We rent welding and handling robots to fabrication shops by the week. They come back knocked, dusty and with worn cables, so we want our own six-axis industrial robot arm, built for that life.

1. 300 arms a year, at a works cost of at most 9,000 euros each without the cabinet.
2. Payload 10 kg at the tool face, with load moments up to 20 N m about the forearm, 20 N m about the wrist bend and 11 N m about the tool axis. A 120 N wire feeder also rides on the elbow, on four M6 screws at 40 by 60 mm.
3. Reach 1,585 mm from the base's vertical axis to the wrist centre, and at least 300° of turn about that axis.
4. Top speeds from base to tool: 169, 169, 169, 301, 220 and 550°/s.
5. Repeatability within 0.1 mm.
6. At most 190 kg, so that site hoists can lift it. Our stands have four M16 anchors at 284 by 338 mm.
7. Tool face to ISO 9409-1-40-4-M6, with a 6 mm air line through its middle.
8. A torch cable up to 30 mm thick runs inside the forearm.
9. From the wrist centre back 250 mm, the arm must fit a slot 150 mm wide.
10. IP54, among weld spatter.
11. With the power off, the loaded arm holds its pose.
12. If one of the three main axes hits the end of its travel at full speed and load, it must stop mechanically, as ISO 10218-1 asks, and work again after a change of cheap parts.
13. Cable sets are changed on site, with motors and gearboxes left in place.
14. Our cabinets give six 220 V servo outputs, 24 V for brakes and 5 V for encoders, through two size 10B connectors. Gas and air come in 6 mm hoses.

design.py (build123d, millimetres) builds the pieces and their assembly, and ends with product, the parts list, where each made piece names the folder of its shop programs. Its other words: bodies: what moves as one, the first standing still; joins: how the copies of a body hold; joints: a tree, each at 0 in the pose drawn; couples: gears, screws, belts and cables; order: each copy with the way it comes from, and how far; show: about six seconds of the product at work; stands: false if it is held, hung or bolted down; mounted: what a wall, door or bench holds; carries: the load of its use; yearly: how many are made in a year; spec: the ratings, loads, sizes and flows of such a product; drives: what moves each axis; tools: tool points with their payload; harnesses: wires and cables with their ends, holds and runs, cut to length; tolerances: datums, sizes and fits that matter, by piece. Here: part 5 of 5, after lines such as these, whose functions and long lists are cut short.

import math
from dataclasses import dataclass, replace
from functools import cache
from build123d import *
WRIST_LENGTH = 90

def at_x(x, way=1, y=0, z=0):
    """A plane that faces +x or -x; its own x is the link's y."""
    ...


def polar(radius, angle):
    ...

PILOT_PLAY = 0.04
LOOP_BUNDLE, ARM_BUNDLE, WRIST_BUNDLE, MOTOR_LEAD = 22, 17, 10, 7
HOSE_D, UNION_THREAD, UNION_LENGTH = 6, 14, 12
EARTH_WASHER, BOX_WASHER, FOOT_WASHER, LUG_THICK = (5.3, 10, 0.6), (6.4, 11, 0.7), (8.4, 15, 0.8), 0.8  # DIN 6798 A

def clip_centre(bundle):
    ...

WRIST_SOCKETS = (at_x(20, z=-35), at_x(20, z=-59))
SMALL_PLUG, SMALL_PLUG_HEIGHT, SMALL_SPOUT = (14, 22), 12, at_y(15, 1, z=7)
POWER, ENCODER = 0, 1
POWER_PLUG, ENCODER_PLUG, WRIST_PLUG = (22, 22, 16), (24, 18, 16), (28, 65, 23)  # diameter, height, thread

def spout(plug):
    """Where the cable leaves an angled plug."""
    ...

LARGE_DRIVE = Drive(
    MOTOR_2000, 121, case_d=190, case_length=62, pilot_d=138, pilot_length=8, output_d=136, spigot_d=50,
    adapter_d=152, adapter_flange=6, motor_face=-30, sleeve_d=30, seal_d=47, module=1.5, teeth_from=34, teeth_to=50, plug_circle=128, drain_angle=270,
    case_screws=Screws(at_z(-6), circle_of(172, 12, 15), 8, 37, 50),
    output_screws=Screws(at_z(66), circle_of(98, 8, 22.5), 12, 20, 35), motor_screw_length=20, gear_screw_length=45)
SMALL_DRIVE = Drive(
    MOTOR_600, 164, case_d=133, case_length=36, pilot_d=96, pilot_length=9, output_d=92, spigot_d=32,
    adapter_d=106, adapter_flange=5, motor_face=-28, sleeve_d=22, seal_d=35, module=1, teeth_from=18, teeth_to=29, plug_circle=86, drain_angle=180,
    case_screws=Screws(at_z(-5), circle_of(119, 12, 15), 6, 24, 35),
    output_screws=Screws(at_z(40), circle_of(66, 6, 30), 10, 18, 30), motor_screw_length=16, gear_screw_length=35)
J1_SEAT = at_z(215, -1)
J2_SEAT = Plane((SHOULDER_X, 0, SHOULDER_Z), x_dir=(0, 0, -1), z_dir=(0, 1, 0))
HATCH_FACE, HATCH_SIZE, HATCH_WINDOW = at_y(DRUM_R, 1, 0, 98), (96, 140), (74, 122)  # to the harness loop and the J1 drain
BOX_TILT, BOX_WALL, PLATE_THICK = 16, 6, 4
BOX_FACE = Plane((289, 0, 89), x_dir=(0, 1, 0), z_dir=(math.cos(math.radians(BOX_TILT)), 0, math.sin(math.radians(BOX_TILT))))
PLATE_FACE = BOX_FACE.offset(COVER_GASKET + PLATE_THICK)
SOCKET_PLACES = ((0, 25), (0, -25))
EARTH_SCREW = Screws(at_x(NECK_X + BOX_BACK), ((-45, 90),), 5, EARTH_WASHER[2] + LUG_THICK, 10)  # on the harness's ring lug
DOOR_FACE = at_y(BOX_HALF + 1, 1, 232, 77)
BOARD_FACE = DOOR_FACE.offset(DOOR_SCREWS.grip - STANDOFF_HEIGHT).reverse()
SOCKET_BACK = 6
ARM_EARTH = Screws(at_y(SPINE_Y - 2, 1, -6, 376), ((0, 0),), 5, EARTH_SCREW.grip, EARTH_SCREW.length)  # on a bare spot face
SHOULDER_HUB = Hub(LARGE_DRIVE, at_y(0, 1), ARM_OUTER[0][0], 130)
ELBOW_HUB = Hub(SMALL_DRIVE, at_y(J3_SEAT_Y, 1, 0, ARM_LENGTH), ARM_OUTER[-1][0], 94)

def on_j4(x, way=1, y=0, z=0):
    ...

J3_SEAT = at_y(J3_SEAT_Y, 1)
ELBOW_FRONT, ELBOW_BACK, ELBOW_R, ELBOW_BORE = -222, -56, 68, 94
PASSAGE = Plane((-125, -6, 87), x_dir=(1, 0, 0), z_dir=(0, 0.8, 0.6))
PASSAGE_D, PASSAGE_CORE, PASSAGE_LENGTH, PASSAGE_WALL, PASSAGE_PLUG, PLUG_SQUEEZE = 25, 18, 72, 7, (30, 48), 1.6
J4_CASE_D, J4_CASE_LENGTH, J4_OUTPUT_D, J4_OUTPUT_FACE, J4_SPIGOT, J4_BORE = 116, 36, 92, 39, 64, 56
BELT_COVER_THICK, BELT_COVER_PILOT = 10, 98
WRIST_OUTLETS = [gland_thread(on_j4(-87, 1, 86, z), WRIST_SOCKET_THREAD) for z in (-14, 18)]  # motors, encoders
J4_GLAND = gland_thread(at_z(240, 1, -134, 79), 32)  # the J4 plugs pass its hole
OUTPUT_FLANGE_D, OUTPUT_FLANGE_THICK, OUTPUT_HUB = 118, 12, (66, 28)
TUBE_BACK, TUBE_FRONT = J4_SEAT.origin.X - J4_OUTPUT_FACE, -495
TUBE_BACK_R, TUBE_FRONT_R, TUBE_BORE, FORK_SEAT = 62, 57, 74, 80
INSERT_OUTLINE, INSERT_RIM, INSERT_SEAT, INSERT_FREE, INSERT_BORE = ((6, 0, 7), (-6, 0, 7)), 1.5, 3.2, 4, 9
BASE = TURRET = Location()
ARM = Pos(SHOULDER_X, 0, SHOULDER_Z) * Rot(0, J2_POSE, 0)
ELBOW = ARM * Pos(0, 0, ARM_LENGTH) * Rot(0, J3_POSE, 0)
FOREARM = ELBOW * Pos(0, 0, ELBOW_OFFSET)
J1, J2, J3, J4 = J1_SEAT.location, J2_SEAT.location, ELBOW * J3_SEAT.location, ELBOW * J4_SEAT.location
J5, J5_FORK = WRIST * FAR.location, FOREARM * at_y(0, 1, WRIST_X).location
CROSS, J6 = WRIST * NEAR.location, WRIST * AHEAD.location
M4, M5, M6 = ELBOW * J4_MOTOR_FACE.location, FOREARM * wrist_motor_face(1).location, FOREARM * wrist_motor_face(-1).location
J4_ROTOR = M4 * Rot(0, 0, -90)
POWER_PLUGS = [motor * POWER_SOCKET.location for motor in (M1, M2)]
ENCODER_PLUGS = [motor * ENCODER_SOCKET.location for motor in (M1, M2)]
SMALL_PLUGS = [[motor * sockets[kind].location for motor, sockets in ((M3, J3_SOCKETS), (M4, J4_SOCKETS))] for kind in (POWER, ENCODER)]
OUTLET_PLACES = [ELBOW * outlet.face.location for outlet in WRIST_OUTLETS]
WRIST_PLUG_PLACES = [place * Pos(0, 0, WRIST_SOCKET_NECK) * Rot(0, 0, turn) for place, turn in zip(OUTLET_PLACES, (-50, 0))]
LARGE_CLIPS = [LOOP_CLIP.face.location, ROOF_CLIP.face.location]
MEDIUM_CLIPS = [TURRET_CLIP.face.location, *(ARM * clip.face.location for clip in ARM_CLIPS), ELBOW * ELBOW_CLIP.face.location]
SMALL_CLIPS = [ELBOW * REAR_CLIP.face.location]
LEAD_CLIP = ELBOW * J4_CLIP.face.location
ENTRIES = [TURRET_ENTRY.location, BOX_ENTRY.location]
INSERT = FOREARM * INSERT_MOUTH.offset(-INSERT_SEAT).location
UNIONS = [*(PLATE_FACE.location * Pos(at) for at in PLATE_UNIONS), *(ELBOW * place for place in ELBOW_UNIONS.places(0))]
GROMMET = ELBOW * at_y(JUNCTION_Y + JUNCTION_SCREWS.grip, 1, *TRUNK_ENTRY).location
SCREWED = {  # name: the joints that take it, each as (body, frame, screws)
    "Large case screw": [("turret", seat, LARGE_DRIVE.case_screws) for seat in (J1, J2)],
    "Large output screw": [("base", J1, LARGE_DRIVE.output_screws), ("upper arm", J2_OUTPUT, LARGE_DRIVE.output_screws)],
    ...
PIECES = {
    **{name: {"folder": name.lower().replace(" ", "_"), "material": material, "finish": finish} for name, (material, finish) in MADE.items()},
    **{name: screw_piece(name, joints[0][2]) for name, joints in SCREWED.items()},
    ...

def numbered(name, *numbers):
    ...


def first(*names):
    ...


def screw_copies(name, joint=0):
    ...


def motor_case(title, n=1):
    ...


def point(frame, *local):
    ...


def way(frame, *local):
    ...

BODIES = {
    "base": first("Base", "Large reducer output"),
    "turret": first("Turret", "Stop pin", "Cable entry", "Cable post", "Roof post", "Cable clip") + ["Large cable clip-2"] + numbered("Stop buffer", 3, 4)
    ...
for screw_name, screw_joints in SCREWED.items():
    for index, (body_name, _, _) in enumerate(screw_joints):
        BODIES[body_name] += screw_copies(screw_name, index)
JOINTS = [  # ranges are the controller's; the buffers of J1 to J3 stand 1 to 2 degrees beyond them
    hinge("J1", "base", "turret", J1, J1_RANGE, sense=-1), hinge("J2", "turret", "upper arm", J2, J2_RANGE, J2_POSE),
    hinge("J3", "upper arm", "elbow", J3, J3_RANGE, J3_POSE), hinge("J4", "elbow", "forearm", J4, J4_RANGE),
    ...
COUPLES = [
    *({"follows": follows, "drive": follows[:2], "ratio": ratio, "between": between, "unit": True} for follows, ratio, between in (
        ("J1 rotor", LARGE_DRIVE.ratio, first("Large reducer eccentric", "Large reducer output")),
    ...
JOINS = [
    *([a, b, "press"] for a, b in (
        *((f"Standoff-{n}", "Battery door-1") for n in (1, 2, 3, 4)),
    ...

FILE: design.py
# ---------------------------------------------------------------- Order of assembly
def put(copies, frame=None, local=(0, 0, 1), travel=60):
    copies = [copies] if isinstance(copies, str) else copies
    return {"put": copies, **({"from": way(frame, *local), "travel": travel} if frame is not None else {})}


def screw_in(name, joint=0, travel=None):
    _, frame, s = SCREWED[name][joint]
    return put(screw_copies(name, joint), frame * s.face.location, travel=travel or s.length + 50)


def screw_in_from_side(name):
    """A ring of screws that are laid in from outside their circle."""
    _, frame, s = SCREWED[name][0]
    face = frame * s.face.location
    return [{"put": [copy], "path": [way(face, 0, 0, s.length + 10), way(face, *at, 0)]} for copy, at in zip(screw_copies(name), s.points)]


def group(name, *steps):
    return {"group": name, "steps": list(steps)}


def whole_motor(title, n=1):
    return [*motor_case(title, n), f"{title} motor rotor-{n}"]


def wave_unit(title):
    return first(f"{title} circular spline", f"{title} flexspline", f"{title} wave generator")


def bearing(title, n):
    return [f"{title} bearing inner ring-{n}", f"{title} bearing outer ring-{n}"]


BEHIND, SIDEWAYS = (0, 0, -1), (1, 0, 0)


def reducer_steps(axis, title, n, seat):
    """Adapter with its seal, then the reducer, into the housing from the output's side."""
    return [group(f"J{axis} adapter", put(f"{title} motor adapter-{n}"), put(f"{title} lip seal-{n}", seat, BEHIND), screw_in("Grease plug", axis - 1)),
            put(f"@J{axis} adapter", seat, travel=100),
            group(f"J{axis} reducer", put([f"{title} reducer {part}-{n}" for part in ("case", "output", "eccentric")]),
                  put(f"{title} O-ring-{n}", seat, BEHIND), put(f"Output dowel-{axis}", seat)),
            put(f"@J{axis} reducer", seat, travel=100), screw_in(f"{title} case screw", n - 1)]


def motor_steps(axis, title, n, seat):
    return [group(f"J{axis} motor", put(whole_motor(title, n)), put(f"{title} input gear-{n}", seat), put(f"{title} sealing ring-{n}", seat),
                  screw_in(f"{title} gear screw, thread lock", n - 1)),
            put(f"@J{axis} motor", seat, BEHIND, 360), screw_in(f"{title} motor screw", n - 1, 240)]


def wrist_motor_steps(n, motor):
    """The bracket is screwed down once its belt is on and drawn tight."""
    return [group(f"J{4 + n} motor", put(whole_motor("Wrist", n)), put(f"Motor bracket-{n}", motor), screw_in("Wrist motor screw, thread lock", n - 1, 110),
                  put(f"Wrist motor pulley-{n}", motor), put(f"Set screw, thread lock-{1 + n}", motor, SIDEWAYS)),
            put(f"@J{4 + n} motor", motor, travel=130), put(f"J{4 + n} belt-1", motor), screw_in("Bracket screw, thread lock", n - 1)]


def buffer_steps(n, copy=None):
    _, frame, s = SCREWED["Buffer screw, thread lock"][n - 1]
    return [put(copy or f"Stop buffer-{n}", frame * s.face.location, travel=30), screw_in("Buffer screw, thread lock", n - 1)]


def clip_steps(copy, place, joint):
    return [put(copy, place, travel=12), screw_in("Clip screw", joint)]


def plug_steps(*plugs):
    return [put(f"{name}-{n}", place, travel=12) for name, places in plugs for n, place in enumerate(places, 1)]


ORDER = [
    put("Base-1"), group("liner", put("Floor liner-1"), put("Wall liner-1", BASE)), put("@liner", BASE, travel=220), screw_in("Liner screw", 0, 220),
    put("Cable post-4", HATCH_FACE.location, travel=120), put("Foot lock washer-1", BASE), screw_in("Foot earth screw"),
    screw_in("Grease plug", 3, 120), *buffer_steps(1), *buffer_steps(2), put("Drain O-ring-1", BASE),
    group("turret", put("Turret-1"), put("Stop pin-1", TURRET, BEHIND), screw_in("Stop screw, thread lock"), *buffer_steps(3), *buffer_steps(4),
          *reducer_steps(1, "Large", 1, J1), *reducer_steps(2, "Large", 2, J2), put("Cable post-1", TURRET)),
    put("@turret", BASE, travel=100), screw_in("Large output screw", 0, 180),
    *motor_steps(1, "Large", 1, J1), *motor_steps(2, "Large", 2, J2),
    group("upper arm", put("Upper arm-1"), screw_in("Grease plug", 4), screw_in("Grease plug", 5), put(numbered("Drain O-ring", 2, 3), J2, BEHIND)),
    put("@upper arm", J2, travel=160), screw_in("Large output screw", 1),
    group("elbow", put("Elbow housing-1"), *buffer_steps(5, "J3 stop buffer-1"), *buffer_steps(6, "J3 stop buffer-2"),
          *reducer_steps(3, "J3", 1, J3), *motor_steps(3, "J3", 1, J3),
          group("J4 reducer", put(wave_unit("J4")), put("J4 pulley shaft-1", J4, BEHIND), screw_in("J4 input screw, thread lock", travel=140),
                put(bearing("Support", 1), J4, BEHIND)),  # the bearing goes on warm
          put("@J4 reducer", J4, travel=200), screw_in("J4 case screw"),
          group("J4 motor", put(whole_motor("J4")), put("J4 motor pulley-1", M4), put("Set screw, thread lock-1", J4_ROTOR, SIDEWAYS)),
          {"put": ["@J4 motor"], "path": [way(ELBOW, -24, 0, 0), way(ELBOW, 0, -100, 0)]},
          put("Nut plate-1", M4), put("J4 belt-1", M4), screw_in("J4 motor screw, thread lock"),  # the belt goes on slack; the motor is drawn out, then clamped
          group("belt cover", put("Belt cover-1"), put("Cable post-3", M4)),
          put("@belt cover", M4), screw_in("Belt cover screw"),
          group("J4 output", put("J4 output flange-1"), put("J4 sleeve-1", J4, BEHIND), put("Forearm dowel-1", J4)),
          put("@J4 output", J4, travel=200), screw_in("J4 output screw"),
          put("Sleeve snap ring-2", J4, BEHIND), put(bearing("Rear", 1), J4, BEHIND), put("Sleeve snap ring-1", J4, BEHIND),
          put(first("Wrist socket", "Wrist signal socket"), OUTLET_PLACES[0]), put(numbered("Hose union", 3, 4), ELBOW)),
    put("@elbow", J3, BEHIND, 200), screw_in("J3 output screw"),
    put("Forearm tube-1", J4),
    *screw_in_from_side("Tube screw"),
    put("Forearm dowel-2", J4), group("fork", put("Fork-1"), put("Sealing insert-1", J4, BEHIND), put("Cable holder-1", J4, BEHIND), screw_in("Holder screw")),
    put("@fork", J4), screw_in("Fork screw", travel=180),
    group("wrist", put("Wrist body-1"), put(bearing("Sleeve", 1), J6, BEHIND), put("Sleeve lip seal-1", J6, BEHIND), screw_in("Grease plug", 6),
          put(bearing("Pilot", 1), J5), group("J5 reducer", put(wave_unit("J5")), put("J5 O-ring-1", J5, BEHIND), put(numbered("Forearm dowel", 3, 4), J5)), put("@J5 reducer", J5), screw_in("J5 case screw"),
          group("J6 reducer", put(wave_unit("J6")), put("J6 O-ring-1", J6, BEHIND), put("Flange O-ring-1", J6),
                put("Gear shim-2", J6, BEHIND), put("Mating mitre gear-1", J6, BEHIND), put("Set screw, thread lock-5", J6, SIDEWAYS)),
          put("@J6 reducer", J6), screw_in("J6 case screw"),
          group("flange", put("Tool flange-1"), put("J6 sleeve-1", J6, BEHIND)), put("@flange", J6, travel=140), screw_in("Flange screw")),
    {"put": ["@wrist"], "path": [[0, -4, 0], way(FOREARM, -150, 0, 0)]}, screw_in("J5 fork screw"), put(bearing("Support", 2), CROSS),
    group("trunnion", put("Trunnion-1"), put("Trunnion O-ring-1", CROSS, BEHIND),
          group("cross shaft", put("J6 cross shaft-1"), put(bearing("Cross", 2), CROSS), put(bearing("Cross", 1), CROSS, BEHIND)),
          put("@cross shaft", CROSS, BEHIND), put("Circlip-1", CROSS, BEHIND),
          put("Cross lip seal-1", CROSS), put("J6 pulley-1", CROSS), put("Set screw, thread lock-6", CROSS, SIDEWAYS),
          put("Gear shim-1", CROSS, BEHIND), put("Mitre gear-1", CROSS, BEHIND), put("Set screw, thread lock-4", CROSS, SIDEWAYS)),
    {**put("@trunnion", CROSS), "lead": 300, "at": point(CROSS)},  # the spiral teeth roll into mesh
    screw_in("Trunnion screw"), group("J5 pulley", put("J5 pulley-1"), put(bearing("Pulley", 1), J5, BEHIND)), put("@J5 pulley", J5), screw_in("J5 pulley screw, thread lock"),
    put("Bearing retainer-1", J5), screw_in("Retainer screw, thread lock"),
    *wrist_motor_steps(1, M5), *wrist_motor_steps(2, M6), screw_in("Access plug"),
    put("Fork gasket-1", J5), put("Far fork cover-1", J5), screw_in("Fork cover screw", 0),
    put("Fork gasket-2", CROSS), group("near cover", put("Near fork cover-1"), put("J5 cap-1", CROSS)), put("@near cover", CROSS), screw_in("Fork cover screw", 1),
    *plug_steps(("Wrist plug", WRIST_PLUG_PLACES[:1]), ("Wrist signal plug", WRIST_PLUG_PLACES[1:])), *clip_steps("Small cable clip-1", SMALL_CLIPS[0], 5),
    # The arm's harness is laid here, finished and tested. All that holds or seals it closes round it, and opens again with the drives in place.
    *plug_steps(("Power plug", POWER_PLUGS), ("Encoder plug", ENCODER_PLUGS), ("Small plug", SMALL_PLUGS[POWER]), ("Small encoder plug", SMALL_PLUGS[ENCODER])),
    *(screw_in("Plug screw", joint, 15) for joint in range(len(SCREWED["Plug screw"]))),
    group("roof clip", put("Roof post-1"), *clip_steps("Large cable clip-2", LARGE_CLIPS[1], 6)),
    {"put": ["@roof clip"], "path": [[0, 0, -110], [0, 100, 0]]}, screw_in("Roof screw, thread lock"),
    {"put": ["Large cable clip-1"], "path": [[0, 8, 0], [0, 0, 50], [0, 80, 0]]}, screw_in("Clip screw", 0, 100),
    put("Cable entry-1", TURRET, travel=30), screw_in("Entry screw", 0),
    *(step for n in (1, 2, 3) for step in clip_steps(f"Cable clip-{n}", MEDIUM_CLIPS[n - 1], n)), put("Earth lock washer-2", J2), screw_in("Earth screw", 1),
    {"put": ["Passage plug-1"], "path": [way(ELBOW * PASSAGE.location, 0, 0, 45), way(ELBOW, 0, 80, 0)]},
    put("J4 cable gland-1", ELBOW), *clip_steps("Lead clip-1", LEAD_CLIP, 7),
    group("junction cover", put("Junction cover-1"), put("Cable post-2", J3), put("Post nut-1", J3, BEHIND)),
    put("Junction gasket-1", J3), put("@junction cover", J3), screw_in("Junction screw"), put("Grommet-1", J3), *clip_steps("Cable clip-4", MEDIUM_CLIPS[3], 4),
    group("box", put("Connector box-1"), put("Cable entry-2", ENTRIES[1]), screw_in("Entry screw", 1)),
    put("Box gasket-1", BASE, SIDEWAYS), put("@box", BASE, SIDEWAYS), put(numbered("Box lock washer", 1, 2, 3, 4), BASE, SIDEWAYS, 130), screw_in("Box screw", travel=130),
    put("Earth lock washer-1", BASE, SIDEWAYS, 130), screw_in("Earth screw", travel=130),
    group("connector plate", put("Connector plate-1"), put(numbered("Hose union", 1, 2), BOX_FACE.location),
          put(first("Signal socket", "Power socket"), BOX_FACE.location), screw_in("Socket screw")),
    put("Plate gasket-1", BOX_FACE.location), put("@connector plate", BOX_FACE.location), screw_in("Plate screw"),
    group("battery door", put("Battery door-1"), put(numbered("Standoff", 1, 2, 3, 4), DOOR_FACE.location), put("Battery board-1", BOARD_FACE.location), screw_in("Board screw")),
    put("Door gasket-1", DOOR_FACE.location), put("@battery door", DOOR_FACE.location), screw_in("Door screw"),
    put("Hatch gasket-1", HATCH_FACE.location), put("Base hatch-1", HATCH_FACE.location), screw_in("Hatch screw"),
    put("Bridge gasket-1", FOREARM), put("Bridge cover-1", FOREARM), screw_in("Bridge screw"),
    put("Elbow gasket-1", J3, BEHIND), put("Elbow cover-1", J3, BEHIND), screw_in("Elbow cover screw"),
    put(first("Upper arm cover", "Shoulder hub cover", "Elbow hub cover"), J2), screw_in("Arm cover screw"), screw_in("Hub cover screw", 0), screw_in("Hub cover screw", 1),
]


# ---------------------------------------------------------------- Wiring
# The cabinet holds the drives and the two-channel stop circuit, which cuts the drives and drops the brakes.
# Motor rails: 3 x 220 V from one drive each, through the power socket: J1 and J2 11.3 A, J3 3.5 A, J4 1.6 A, J5 and J6 0.9 A.
# Brake rail: 24 V from the cabinet's six brake outputs, through the power socket: 0.8 A (J1, J2), 0.4 A (J3), 0.3 A (J4 to J6).
# Encoder rail: 5 V, 0.5 A, through the signal socket and the battery board's fuse; 3.6 V from the board's cell keeps the turn counts.
# Each encoder's RS-485 pair runs in its own screened cable to the board, and on to its drive through the signal socket.
# Earth: one wire to each motor, which also bonds turret, elbow and forearm, and one each to the base and the upper arm.
# Where the bundle moves or lies outside, it runs in a closed silicone-coated glass sleeve, against chafing and weld spatter.
# The J1 loop rolls as an upright U, as tall as the drum. Its cables lie loose and greased in a wide braid, so that each bends by itself.
MOTOR_WIRES = {1: (14, 11.3, 24, 0.8), 2: (14, 11.3, 24, 0.8), 3: (20, 3.5, 26, 0.4), 4: (24, 1.6, 26, 0.3), 5: (26, 0.9, 26, 0.3), 6: (26, 0.9, 26, 0.3)}  # AWG and amps of phases and brake
ENCODER_CABLE_D, SOCKET_PITCH, WRIST_PIN_PITCH, FRAME_PIN, THINNEST_EARTH = 3.8, (7, 4.5), 3.4, 37, 20
WRIST_PINS = {"motor5": ("wrist", 0), "motor6": ("wrist", 6), "encoder5": ("wrist signal", 0), "encoder6": ("wrist signal", 7)}


def plug_end(motor, plug, frame, amps, kind="M17 7", keyed="number of poles"):
    return {"on": motor, "drawn": plug, "by": kind, "amps": amps, "at": point(frame), "out": way(frame), "after": plug, "keyed": keyed}


def socket_end(socket, place, count):
    back = PLATE_FACE.location * Pos(*place, -SOCKET_BACK)
    pins = {str(n + 1): point(back, (n // 6 - 3) * SOCKET_PITCH[0], (n % 6 - 2.5) * SOCKET_PITCH[1], 0) for n in range(count)}
    return {"on": socket, "by": "ferrule", "at": point(back), "out": way(back, *BEHIND), "pins": pins}


def outlet_end(socket, place, count):
    back = place * Pos(0, 0, -WRIST_OUTLETS[0].length)
    pins = {str(n + 1): point(back, (n // 4 - 1.5) * WRIST_PIN_PITCH, (n % 4 - 1.5) * WRIST_PIN_PITCH, 0) for n in range(count)}
    return {"on": socket, "by": "ferrule", "at": point(back), "out": way(back, *BEHIND), "pins": pins}


def clip_hold(copy, place, bundle):
    return {"by": copy, "after": copy, "at": point(place, *clip_centre(bundle)), "along": way(place, *SIDEWAYS)}


def gland_hold(copy, place, height=8):
    return {"by": copy, "after": copy, "at": point(place, 0, 0, height), "along": way(place)}


def breakout(frame, at, along):
    return {"at": point(frame, *at), "along": way(frame, *along)}


def led(frame, *points):
    return [point(frame, *p) for p in points]


def motor_wires(n, start, end):
    """start and end are each (end, the pin before its first)."""
    phase, amps, brake, brake_amps = MOTOR_WIRES[n]
    cores = [(f"{name}{n}", phase, colour, amps) for name, colour in (("U", "red"), ("V", "white"), ("W", "black"))]
    cores += [("PE", min(phase, THINNEST_EARTH), "green-yellow", 0), (f"BRAKE{n}", brake, "brown", brake_amps), ("0V", brake, "blue", brake_amps)]
    return [[net, f"{start[0]}.{start[1] + pin}", f"{end[0]}.{end[1] + pin}", f"AWG{awg} flex {colour}", current] for pin, (net, awg, colour, current) in enumerate(cores, 1)]


def encoder_cable(n, start, end):
    cores = (("+5V", "red", 0.08), ("GND", "black", 0.08), (f"D{n}P", "blue", 0.01), (f"D{n}N", "violet", 0.01), ("VBAT", "orange", 0.001), ("GND", "brown", 0.001),
             ("SCREEN", "grey", 0))
    return {"kind": "3x2x0.08 screened robot cable", "d": ENCODER_CABLE_D, "from": start[0], "to": end[0],
            "cores": [[net, str(start[1] + pin), str(end[1] + pin), colour, amps] for pin, (net, colour, amps) in enumerate(cores, 1)]}


def arm_end(name):
    """Where the arm's harness ends a lead: on its motor, or in a wrist socket."""
    return WRIST_PINS.get(name, (name, 0))


def sleeved(*via):
    return {"via": list(via), "cover": "sleeve"}


ENDS = {
    "power": socket_end("Power socket-1", SOCKET_PLACES[1], FRAME_PIN + 1),
    "earth": {"on": "Earth screw-1", "after": "Earth screw-1", "by": "ring M5", "at": point(EARTH_SCREW.places(EARTH_WASHER[2])[0]), "out": [0, 1, 0], "row": [1, 0, 0]},
    "arm earth": {"on": "Earth screw-2", "after": "Earth screw-2", "by": "ring M5", "at": point(ARM * ARM_EARTH.places(EARTH_WASHER[2])[0]), "out": way(ARM, *BEHIND), "row": [0, 1, 0]},
    **{f"board{n}": {"board": "Battery board-1", "ref": f"J{n}", "keyed": "numbered sleeves"} for n in MOTOR_WIRES},
    **{f"motor{n}": plug_end(f"Large motor stator-{n}", f"Power plug-{n}", POWER_PLUGS[n - 1] * spout(POWER_PLUG).location, 14) for n in (1, 2)},
    **{f"encoder{n}": plug_end(f"Large motor encoder-{n}", f"Encoder plug-{n}", ENCODER_PLUGS[n - 1] * spout(ENCODER_PLUG).location, 3) for n in (1, 2)},
    **{f"{name}{n + 2}": plug_end(motor, f"{plug}-{n}", SMALL_PLUGS[kind][n - 1] * SMALL_SPOUT.location, amps, "M12 8", "shape of the socket and place of the screws")
       for name, plug, kind, amps, motors in (("motor", "Small plug", POWER, 6, first("J3 motor brake", "J4 motor stator")),
                                              ("encoder", "Small encoder plug", ENCODER, 1, first("J3 motor brake", "J4 motor brake"))) for n, motor in enumerate(motors, 1)},
    "wrist": outlet_end("Wrist socket-1", OUTLET_PLACES[0], 12), "wrist signal": outlet_end("Wrist signal socket-1", OUTLET_PLACES[1], 14),
    **{f"union{n}": {"on": f"Hose union-{n}", "by": "fitting", "at": point(place, 0, 0, -UNION_LENGTH), "out": way(place, *BEHIND)} for n, place in enumerate(UNIONS, 1)},
}
HOLDS = {
    "box": gland_hold("Cable entry-2", ENTRIES[1]),
    "floor": clip_hold("Large cable clip-1", LARGE_CLIPS[0], LOOP_BUNDLE),
    "roof": clip_hold("Large cable clip-2", LARGE_CLIPS[1], LOOP_BUNDLE),
    "gland": gland_hold("Cable entry-1", ENTRIES[0]),
    **{name: clip_hold(f"Cable clip-{n}", MEDIUM_CLIPS[n - 1], ARM_BUNDLE) for n, name in enumerate(("turret", "arm low", "arm high", "elbow"), 1)},
    "J1 fork": breakout(BASE, (78, 42, 318), (0, -0.5, 0.87)),
    "J2 fork": breakout(BASE, (-130, -94, 370), (0, -1, 0)),
    "junction": gland_hold("Grommet-1", GROMMET, -PLATE_THICK / 2),
    "passage": gland_hold("Passage plug-1", ELBOW * PASSAGE.location, sum(PASSAGE_PLUG) / 2),
    "J3 fork": breakout(ELBOW, (41, -48, 16), (0, -0.9, -0.4)),
    "J4 gland": gland_hold("J4 cable gland-1", ELBOW * J4_GLAND.face.location),
    "saddle": clip_hold("Lead clip-1", LEAD_CLIP, MOTOR_LEAD),
    "J4 fork": breakout(FOREARM, (-92, -52, 60), (-0.7, -0.7, -0.15)),
}
RUNS = [
    ["power", 145, "earth"],
    ["power", 145, "box"], *([f"board{n}", 135, "box"] for n in MOTOR_WIRES), ["union1", 145, "box"], ["union2", 155, "box"],
    sleeved("box", 226, [*polar(130, 8), 80], [*polar(112, 45), 46], "floor"),
    {"via": ["floor", 885, *([*polar(128, angle), z] for angle, z in ((135, 31), (181, 31), (226, 31), (254, 59), (266, 120), (254, 182), (226, 208), (181, 208), (135, 208))), "roof"],
     "cover": "braid"},
    sleeved("roof", 98, "gland"),
    sleeved("gland", 104, "J1 fork"), sleeved("J1 fork", 47, "motor1"), ["J1 fork", 145, [66, 36, 390], "encoder1"],
    sleeved("gland", 400, [66, 64, 296], [66, 0, 275], [52, -52, 285], [0, -66, 315], [-55, -58, 348], [-105, -56, 358], "J2 fork"),
    sleeved("J2 fork", 105, [-135, -128, 330], "motor2"), ["J2 fork", 158, [-130, -170, 362], "encoder2"],
    sleeved("gland", 109, "turret"),
    sleeved("turret", 470, [-110, 152, 335], [-165, 152, 430], [-135, 152, 530], "arm low"),
    sleeved("arm low", 171, "arm high"), ["arm low", 145, "arm earth"],
    sleeved("arm high", 390, *led(ELBOW, (0, 152, -60), (-20, 152, 30)), "elbow"),
    sleeved("elbow", 80, "junction"),
    sleeved("junction", 120, *led(ELBOW, (-130, 66, 146)), "passage"),
    sleeved("passage", 250, *led(ELBOW, (-120, -8, 85), (-62, -14, 56), (-15, -20, 46), (30, -26, 42)), "J3 fork"),
    sleeved("J3 fork", 60, "motor3"), ["J3 fork", 53, "encoder3"],
    ["junction", 80, "J4 gland"], sleeved("J4 gland", 135, *led(ELBOW, (-112, 80, 276), (-84, 60, 250)), "saddle"),
    sleeved("saddle", 78, "J4 fork"), sleeved("J4 fork", 54, "motor4"), ["J4 fork", 150, *led(ELBOW, (-150, -72, 246), (-184, -84, 230)), "encoder4"],
    ["junction", 86, "union3"], ["junction", 73, "union4"], ["junction", 66, "wrist"], ["junction", 56, "wrist signal"],
]
WRIST_ENDS = {
    "wrist": plug_end("Wrist socket-1", "Wrist plug-1", WRIST_PLUG_PLACES[0] * spout(WRIST_PLUG).location, 8, "M23 12"),
    "wrist signal": plug_end("Wrist signal socket-1", "Wrist signal plug-1", WRIST_PLUG_PLACES[1] * spout(WRIST_PLUG).location, 3, "M23 17"),
    **{f"{name}{4 + n}": {"on": f"Wrist motor {part}-{n}", "by": plug, "at": point(motor * socket.location), "out": way(FOREARM),
                          "row": way(motor), "exit": way(FOREARM, *SIDEWAYS), "after": "Access plug-1"}
       for n, motor in ((1, M5), (2, M6))
       for name, part, plug, socket in (("motor", "stator", "Micro-Fit 2x3", WRIST_SOCKETS[0]), ("encoder", "brake", "JST GH 7", WRIST_SOCKETS[1]))},
}
WRIST_HOLDS = {
    "bore": clip_hold("Small cable clip-1", SMALL_CLIPS[0], WRIST_BUNDLE),
    "bridge": gland_hold("Sealing insert-1", INSERT, INSERT_SEAT / 2),
}
WRIST_RUNS = [
    sleeved("wrist", 31, "bore"), ["wrist signal", 16, "bore"],
    sleeved("bore", 528, *led(FOREARM, (-45, 10, 0), (-235, 0, 0), (-420, 0, 20)), "bridge"),
    *(["bridge", length, *led(FOREARM, (-535, y, 67)), end] for end, y, length in (("motor5", 4, 140), ("encoder5", -4, 140), ("motor6", -10, 90), ("encoder6", 10, 90))),
]
SIGNALS = ("VIN", "GND", *(f"D{n}{line}" for n in MOTOR_WIRES for line in "PN"), "SCREEN", "GND")
# Both harnesses come with all their contacts and plugs on, and are potted inside the sleeve where a seal closes on them.
# The junction cover and its gasket are slipped over the arm harness's upper ends before these are plugged.
HARNESSES = [
    {"name": "Arm", "after": "Clip screw-6", "ends": ENDS, "holds": HOLDS, "runs": RUNS,
     "wires": [*(wire for n in MOTOR_WIRES for wire in motor_wires(n, ("power", 6 * (n - 1)), arm_end(f"motor{n}"))),
               ["PE", f"power.{FRAME_PIN}", "earth.1", "AWG14 flex green-yellow", 0], ["PE", f"power.{FRAME_PIN + 1}", "arm earth.1", "AWG16 flex green-yellow", 0]],
     "cables": [*(encoder_cable(n, (f"board{n}", 0), arm_end(f"encoder{n}")) for n in MOTOR_WIRES),
                *({"kind": "PU hose", "d": HOSE_D, "from": f"union{n}", "to": f"union{n + 2}"} for n in (1, 2))]},
    {"name": "Wrist", "after": "Fork-1", "ends": WRIST_ENDS, "holds": WRIST_HOLDS, "runs": WRIST_RUNS,  # unplugged to change the J4 belt or the forearm
     "wires": [wire for n in (5, 6) for wire in motor_wires(n, arm_end(f"motor{n}"), (f"motor{n}", 0))],
     "cables": [encoder_cable(n, arm_end(f"encoder{n}"), (f"encoder{n}", 0)) for n in (5, 6)]},
    {"name": "Signal link", "after": "Earth screw-1",
     "ends": {"board": {"board": "Battery board-1", "ref": "J7"}, "socket": socket_end("Signal socket-1", SOCKET_PLACES[0], len(SIGNALS))},
     "runs": [{"via": ["board", 140, "socket"], "cover": "twisted"}],
     "wires": [[net, f"board.{pin}", f"socket.{pin}", "AWG26 " + {"VIN": "red", "GND": "black", "SCREEN": "grey"}.get(net, "blue" if pin % 2 else "violet"),
                0.5 if net in ("VIN", "GND") else 0.01] for pin, net in enumerate(SIGNALS, 1)]},
]


def joint_seats(*seats, position=0.1):
    """A link's joint faces, each as (face, radius on it, bore): the first is the datum, the others are placed from it."""
    faces = [point(face.location, 0, radius, 0) for face, radius, _ in seats]
    bores = [point(face.location, 0, bore / 2, -2) for face, _, bore in seats]
    return {"general": "ISO 2768-mK", "datums": [faces[0], bores[0]],
            "features": [{"at": bores[0], "size": "H7"}, *({"at": at, "size": "H7", "position": position} for at in bores[1:]), *({"at": at, "place": 0.05} for at in faces[1:])]}


def spigot(d, z):
    return {"general": "ISO 2768-mK", "features": [{"at": [0, (d - PILOT_PLAY) / 2, z], "size": "h6"}]}


def case_seat(d, seat):
    return seat.offset(-d.adapter_flange), d.adapter_d / 2 + 3, d.adapter_d


def output_seat(d, seat):
    return seat.offset(d.output_face).reverse(), d.spigot_d / 2 + 5, d.spigot_d


TOLERANCES = {
    "Base": joint_seats(output_seat(LARGE_DRIVE, J1_SEAT)),
    "Turret": joint_seats(case_seat(LARGE_DRIVE, J1_SEAT), case_seat(LARGE_DRIVE, J2_SEAT)),
    "Upper arm": joint_seats(*(output_seat(hub.drive, hub.seat) for hub in (SHOULDER_HUB, ELBOW_HUB))),
    "Elbow housing": joint_seats(case_seat(SMALL_DRIVE, J3_SEAT), (on_j4(ELBOW_FRONT, -1), J4_CASE_D / 2 + 2, J4_CASE_D),
                                 (on_j4(ELBOW_BACK), BELT_COVER_PILOT / 2 + 3, BELT_COVER_PILOT), position=0.05),
    "Forearm tube": joint_seats((at_x(TUBE_BACK), OUTPUT_FLANGE_D / 2 + 2, OUTPUT_FLANGE_D), (at_x(TUBE_FRONT, -1), FORK_SEAT / 2 + 2, FORK_SEAT)),
    **{f"{title} motor adapter": spigot(d.adapter_d, d.motor_face / 2) for title, d in (("Large", LARGE_DRIVE), ("J3", SMALL_DRIVE))},
    "J4 output flange": spigot(OUTPUT_FLANGE_D, J4_OUTPUT_FACE + OUTPUT_FLANGE_THICK / 2),
}


def drive(joint, motor, n, rated, peak, speed, **more):
    return {"joint": joint, "by": [f"{motor} motor stator-{n}", f"{motor} motor rotor-{n}"], "rated": rated, "peak": peak, "speed": speed, "brake": True, **more}

product = {
    "name": "Six-axis industrial robot arm",
    "yearly": 300,
    "pieces": PIECES,
    "bodies": BODIES,
    "joins": JOINS,
    "joints": JOINTS,
    "couples": COUPLES,
    # Motor torque x ratio x about 0.8 (cycloidal) or 0.5 to 0.7 (belt and strain wave); the drives limit the peaks to what reducers and stops bear.
    # Full speed takes 3400 rpm on J1 and J2, 4620 of the J3 motor's 5000 rpm, and 5100 to 6950 of the small motors' 7000 rpm, for short moves.
    "drives": [drive("J1", "Large", 1, 620, 1380, 169), drive("J2", "Large", 2, 620, 1380, 169), drive("J3", "J3", 1, 245, 500, 169),
               drive("J4", "J4", 1, 33, 100, 301), drive("J5", "Wrist", 1, 29, 57, 220), drive("J6", "Wrist", 2, 13.9, 30, 550, **{"with": "J5"})],
    "tools": [{"on": "Tool flange-1", "at": point(J6, 0, 0, WRIST_LENGTH), "payload_kg": 10}],
    "carries": [{"on": ["Elbow housing-1"], "newtons": 120}, {"on": ["Tool flange-1"], "newtons": 100}],  # wire feeder and payload
    "harnesses": HARNESSES,
    "order": ORDER,
    "tolerances": TOLERANCES,
    "show": [
        {"move": {"J1": -45, "J2": -50, "J3": -5, "J4": 0, "J5": 8, "J6": 0}, "seconds": 1.3},
        {"move": {"J1": -45, "J2": -68, "J3": -2, "J4": 30, "J5": 20, "J6": -110}, "seconds": 0.8},
        {"move": {"J1": 45, "J2": -68, "J3": -2, "J4": -30, "J5": 20, "J6": 110}, "seconds": 2.2, "steady": True},
        {"move": {"J1": 70, "J2": -25, "J3": -30, "J4": -120, "J5": 110, "J6": 0}, "seconds": 1.2},
        {"move": {"J1": 0, "J2": 0, "J3": 0, "J4": 0, "J5": 0, "J6": 0}, "seconds": 1.3},
    ],
    "stands": False,
    "mounted": ["Base-1"],  # by the site's four M16 anchors
    "spec": {"grams": 165000, "volts": 220, "watts": 3000, "ip": 54,
             "loads": [{"joint": joint, "newton_metres": moment} for joint, moment in (("J4", 20), ("J5", 20), ("J6", 11))]},
}
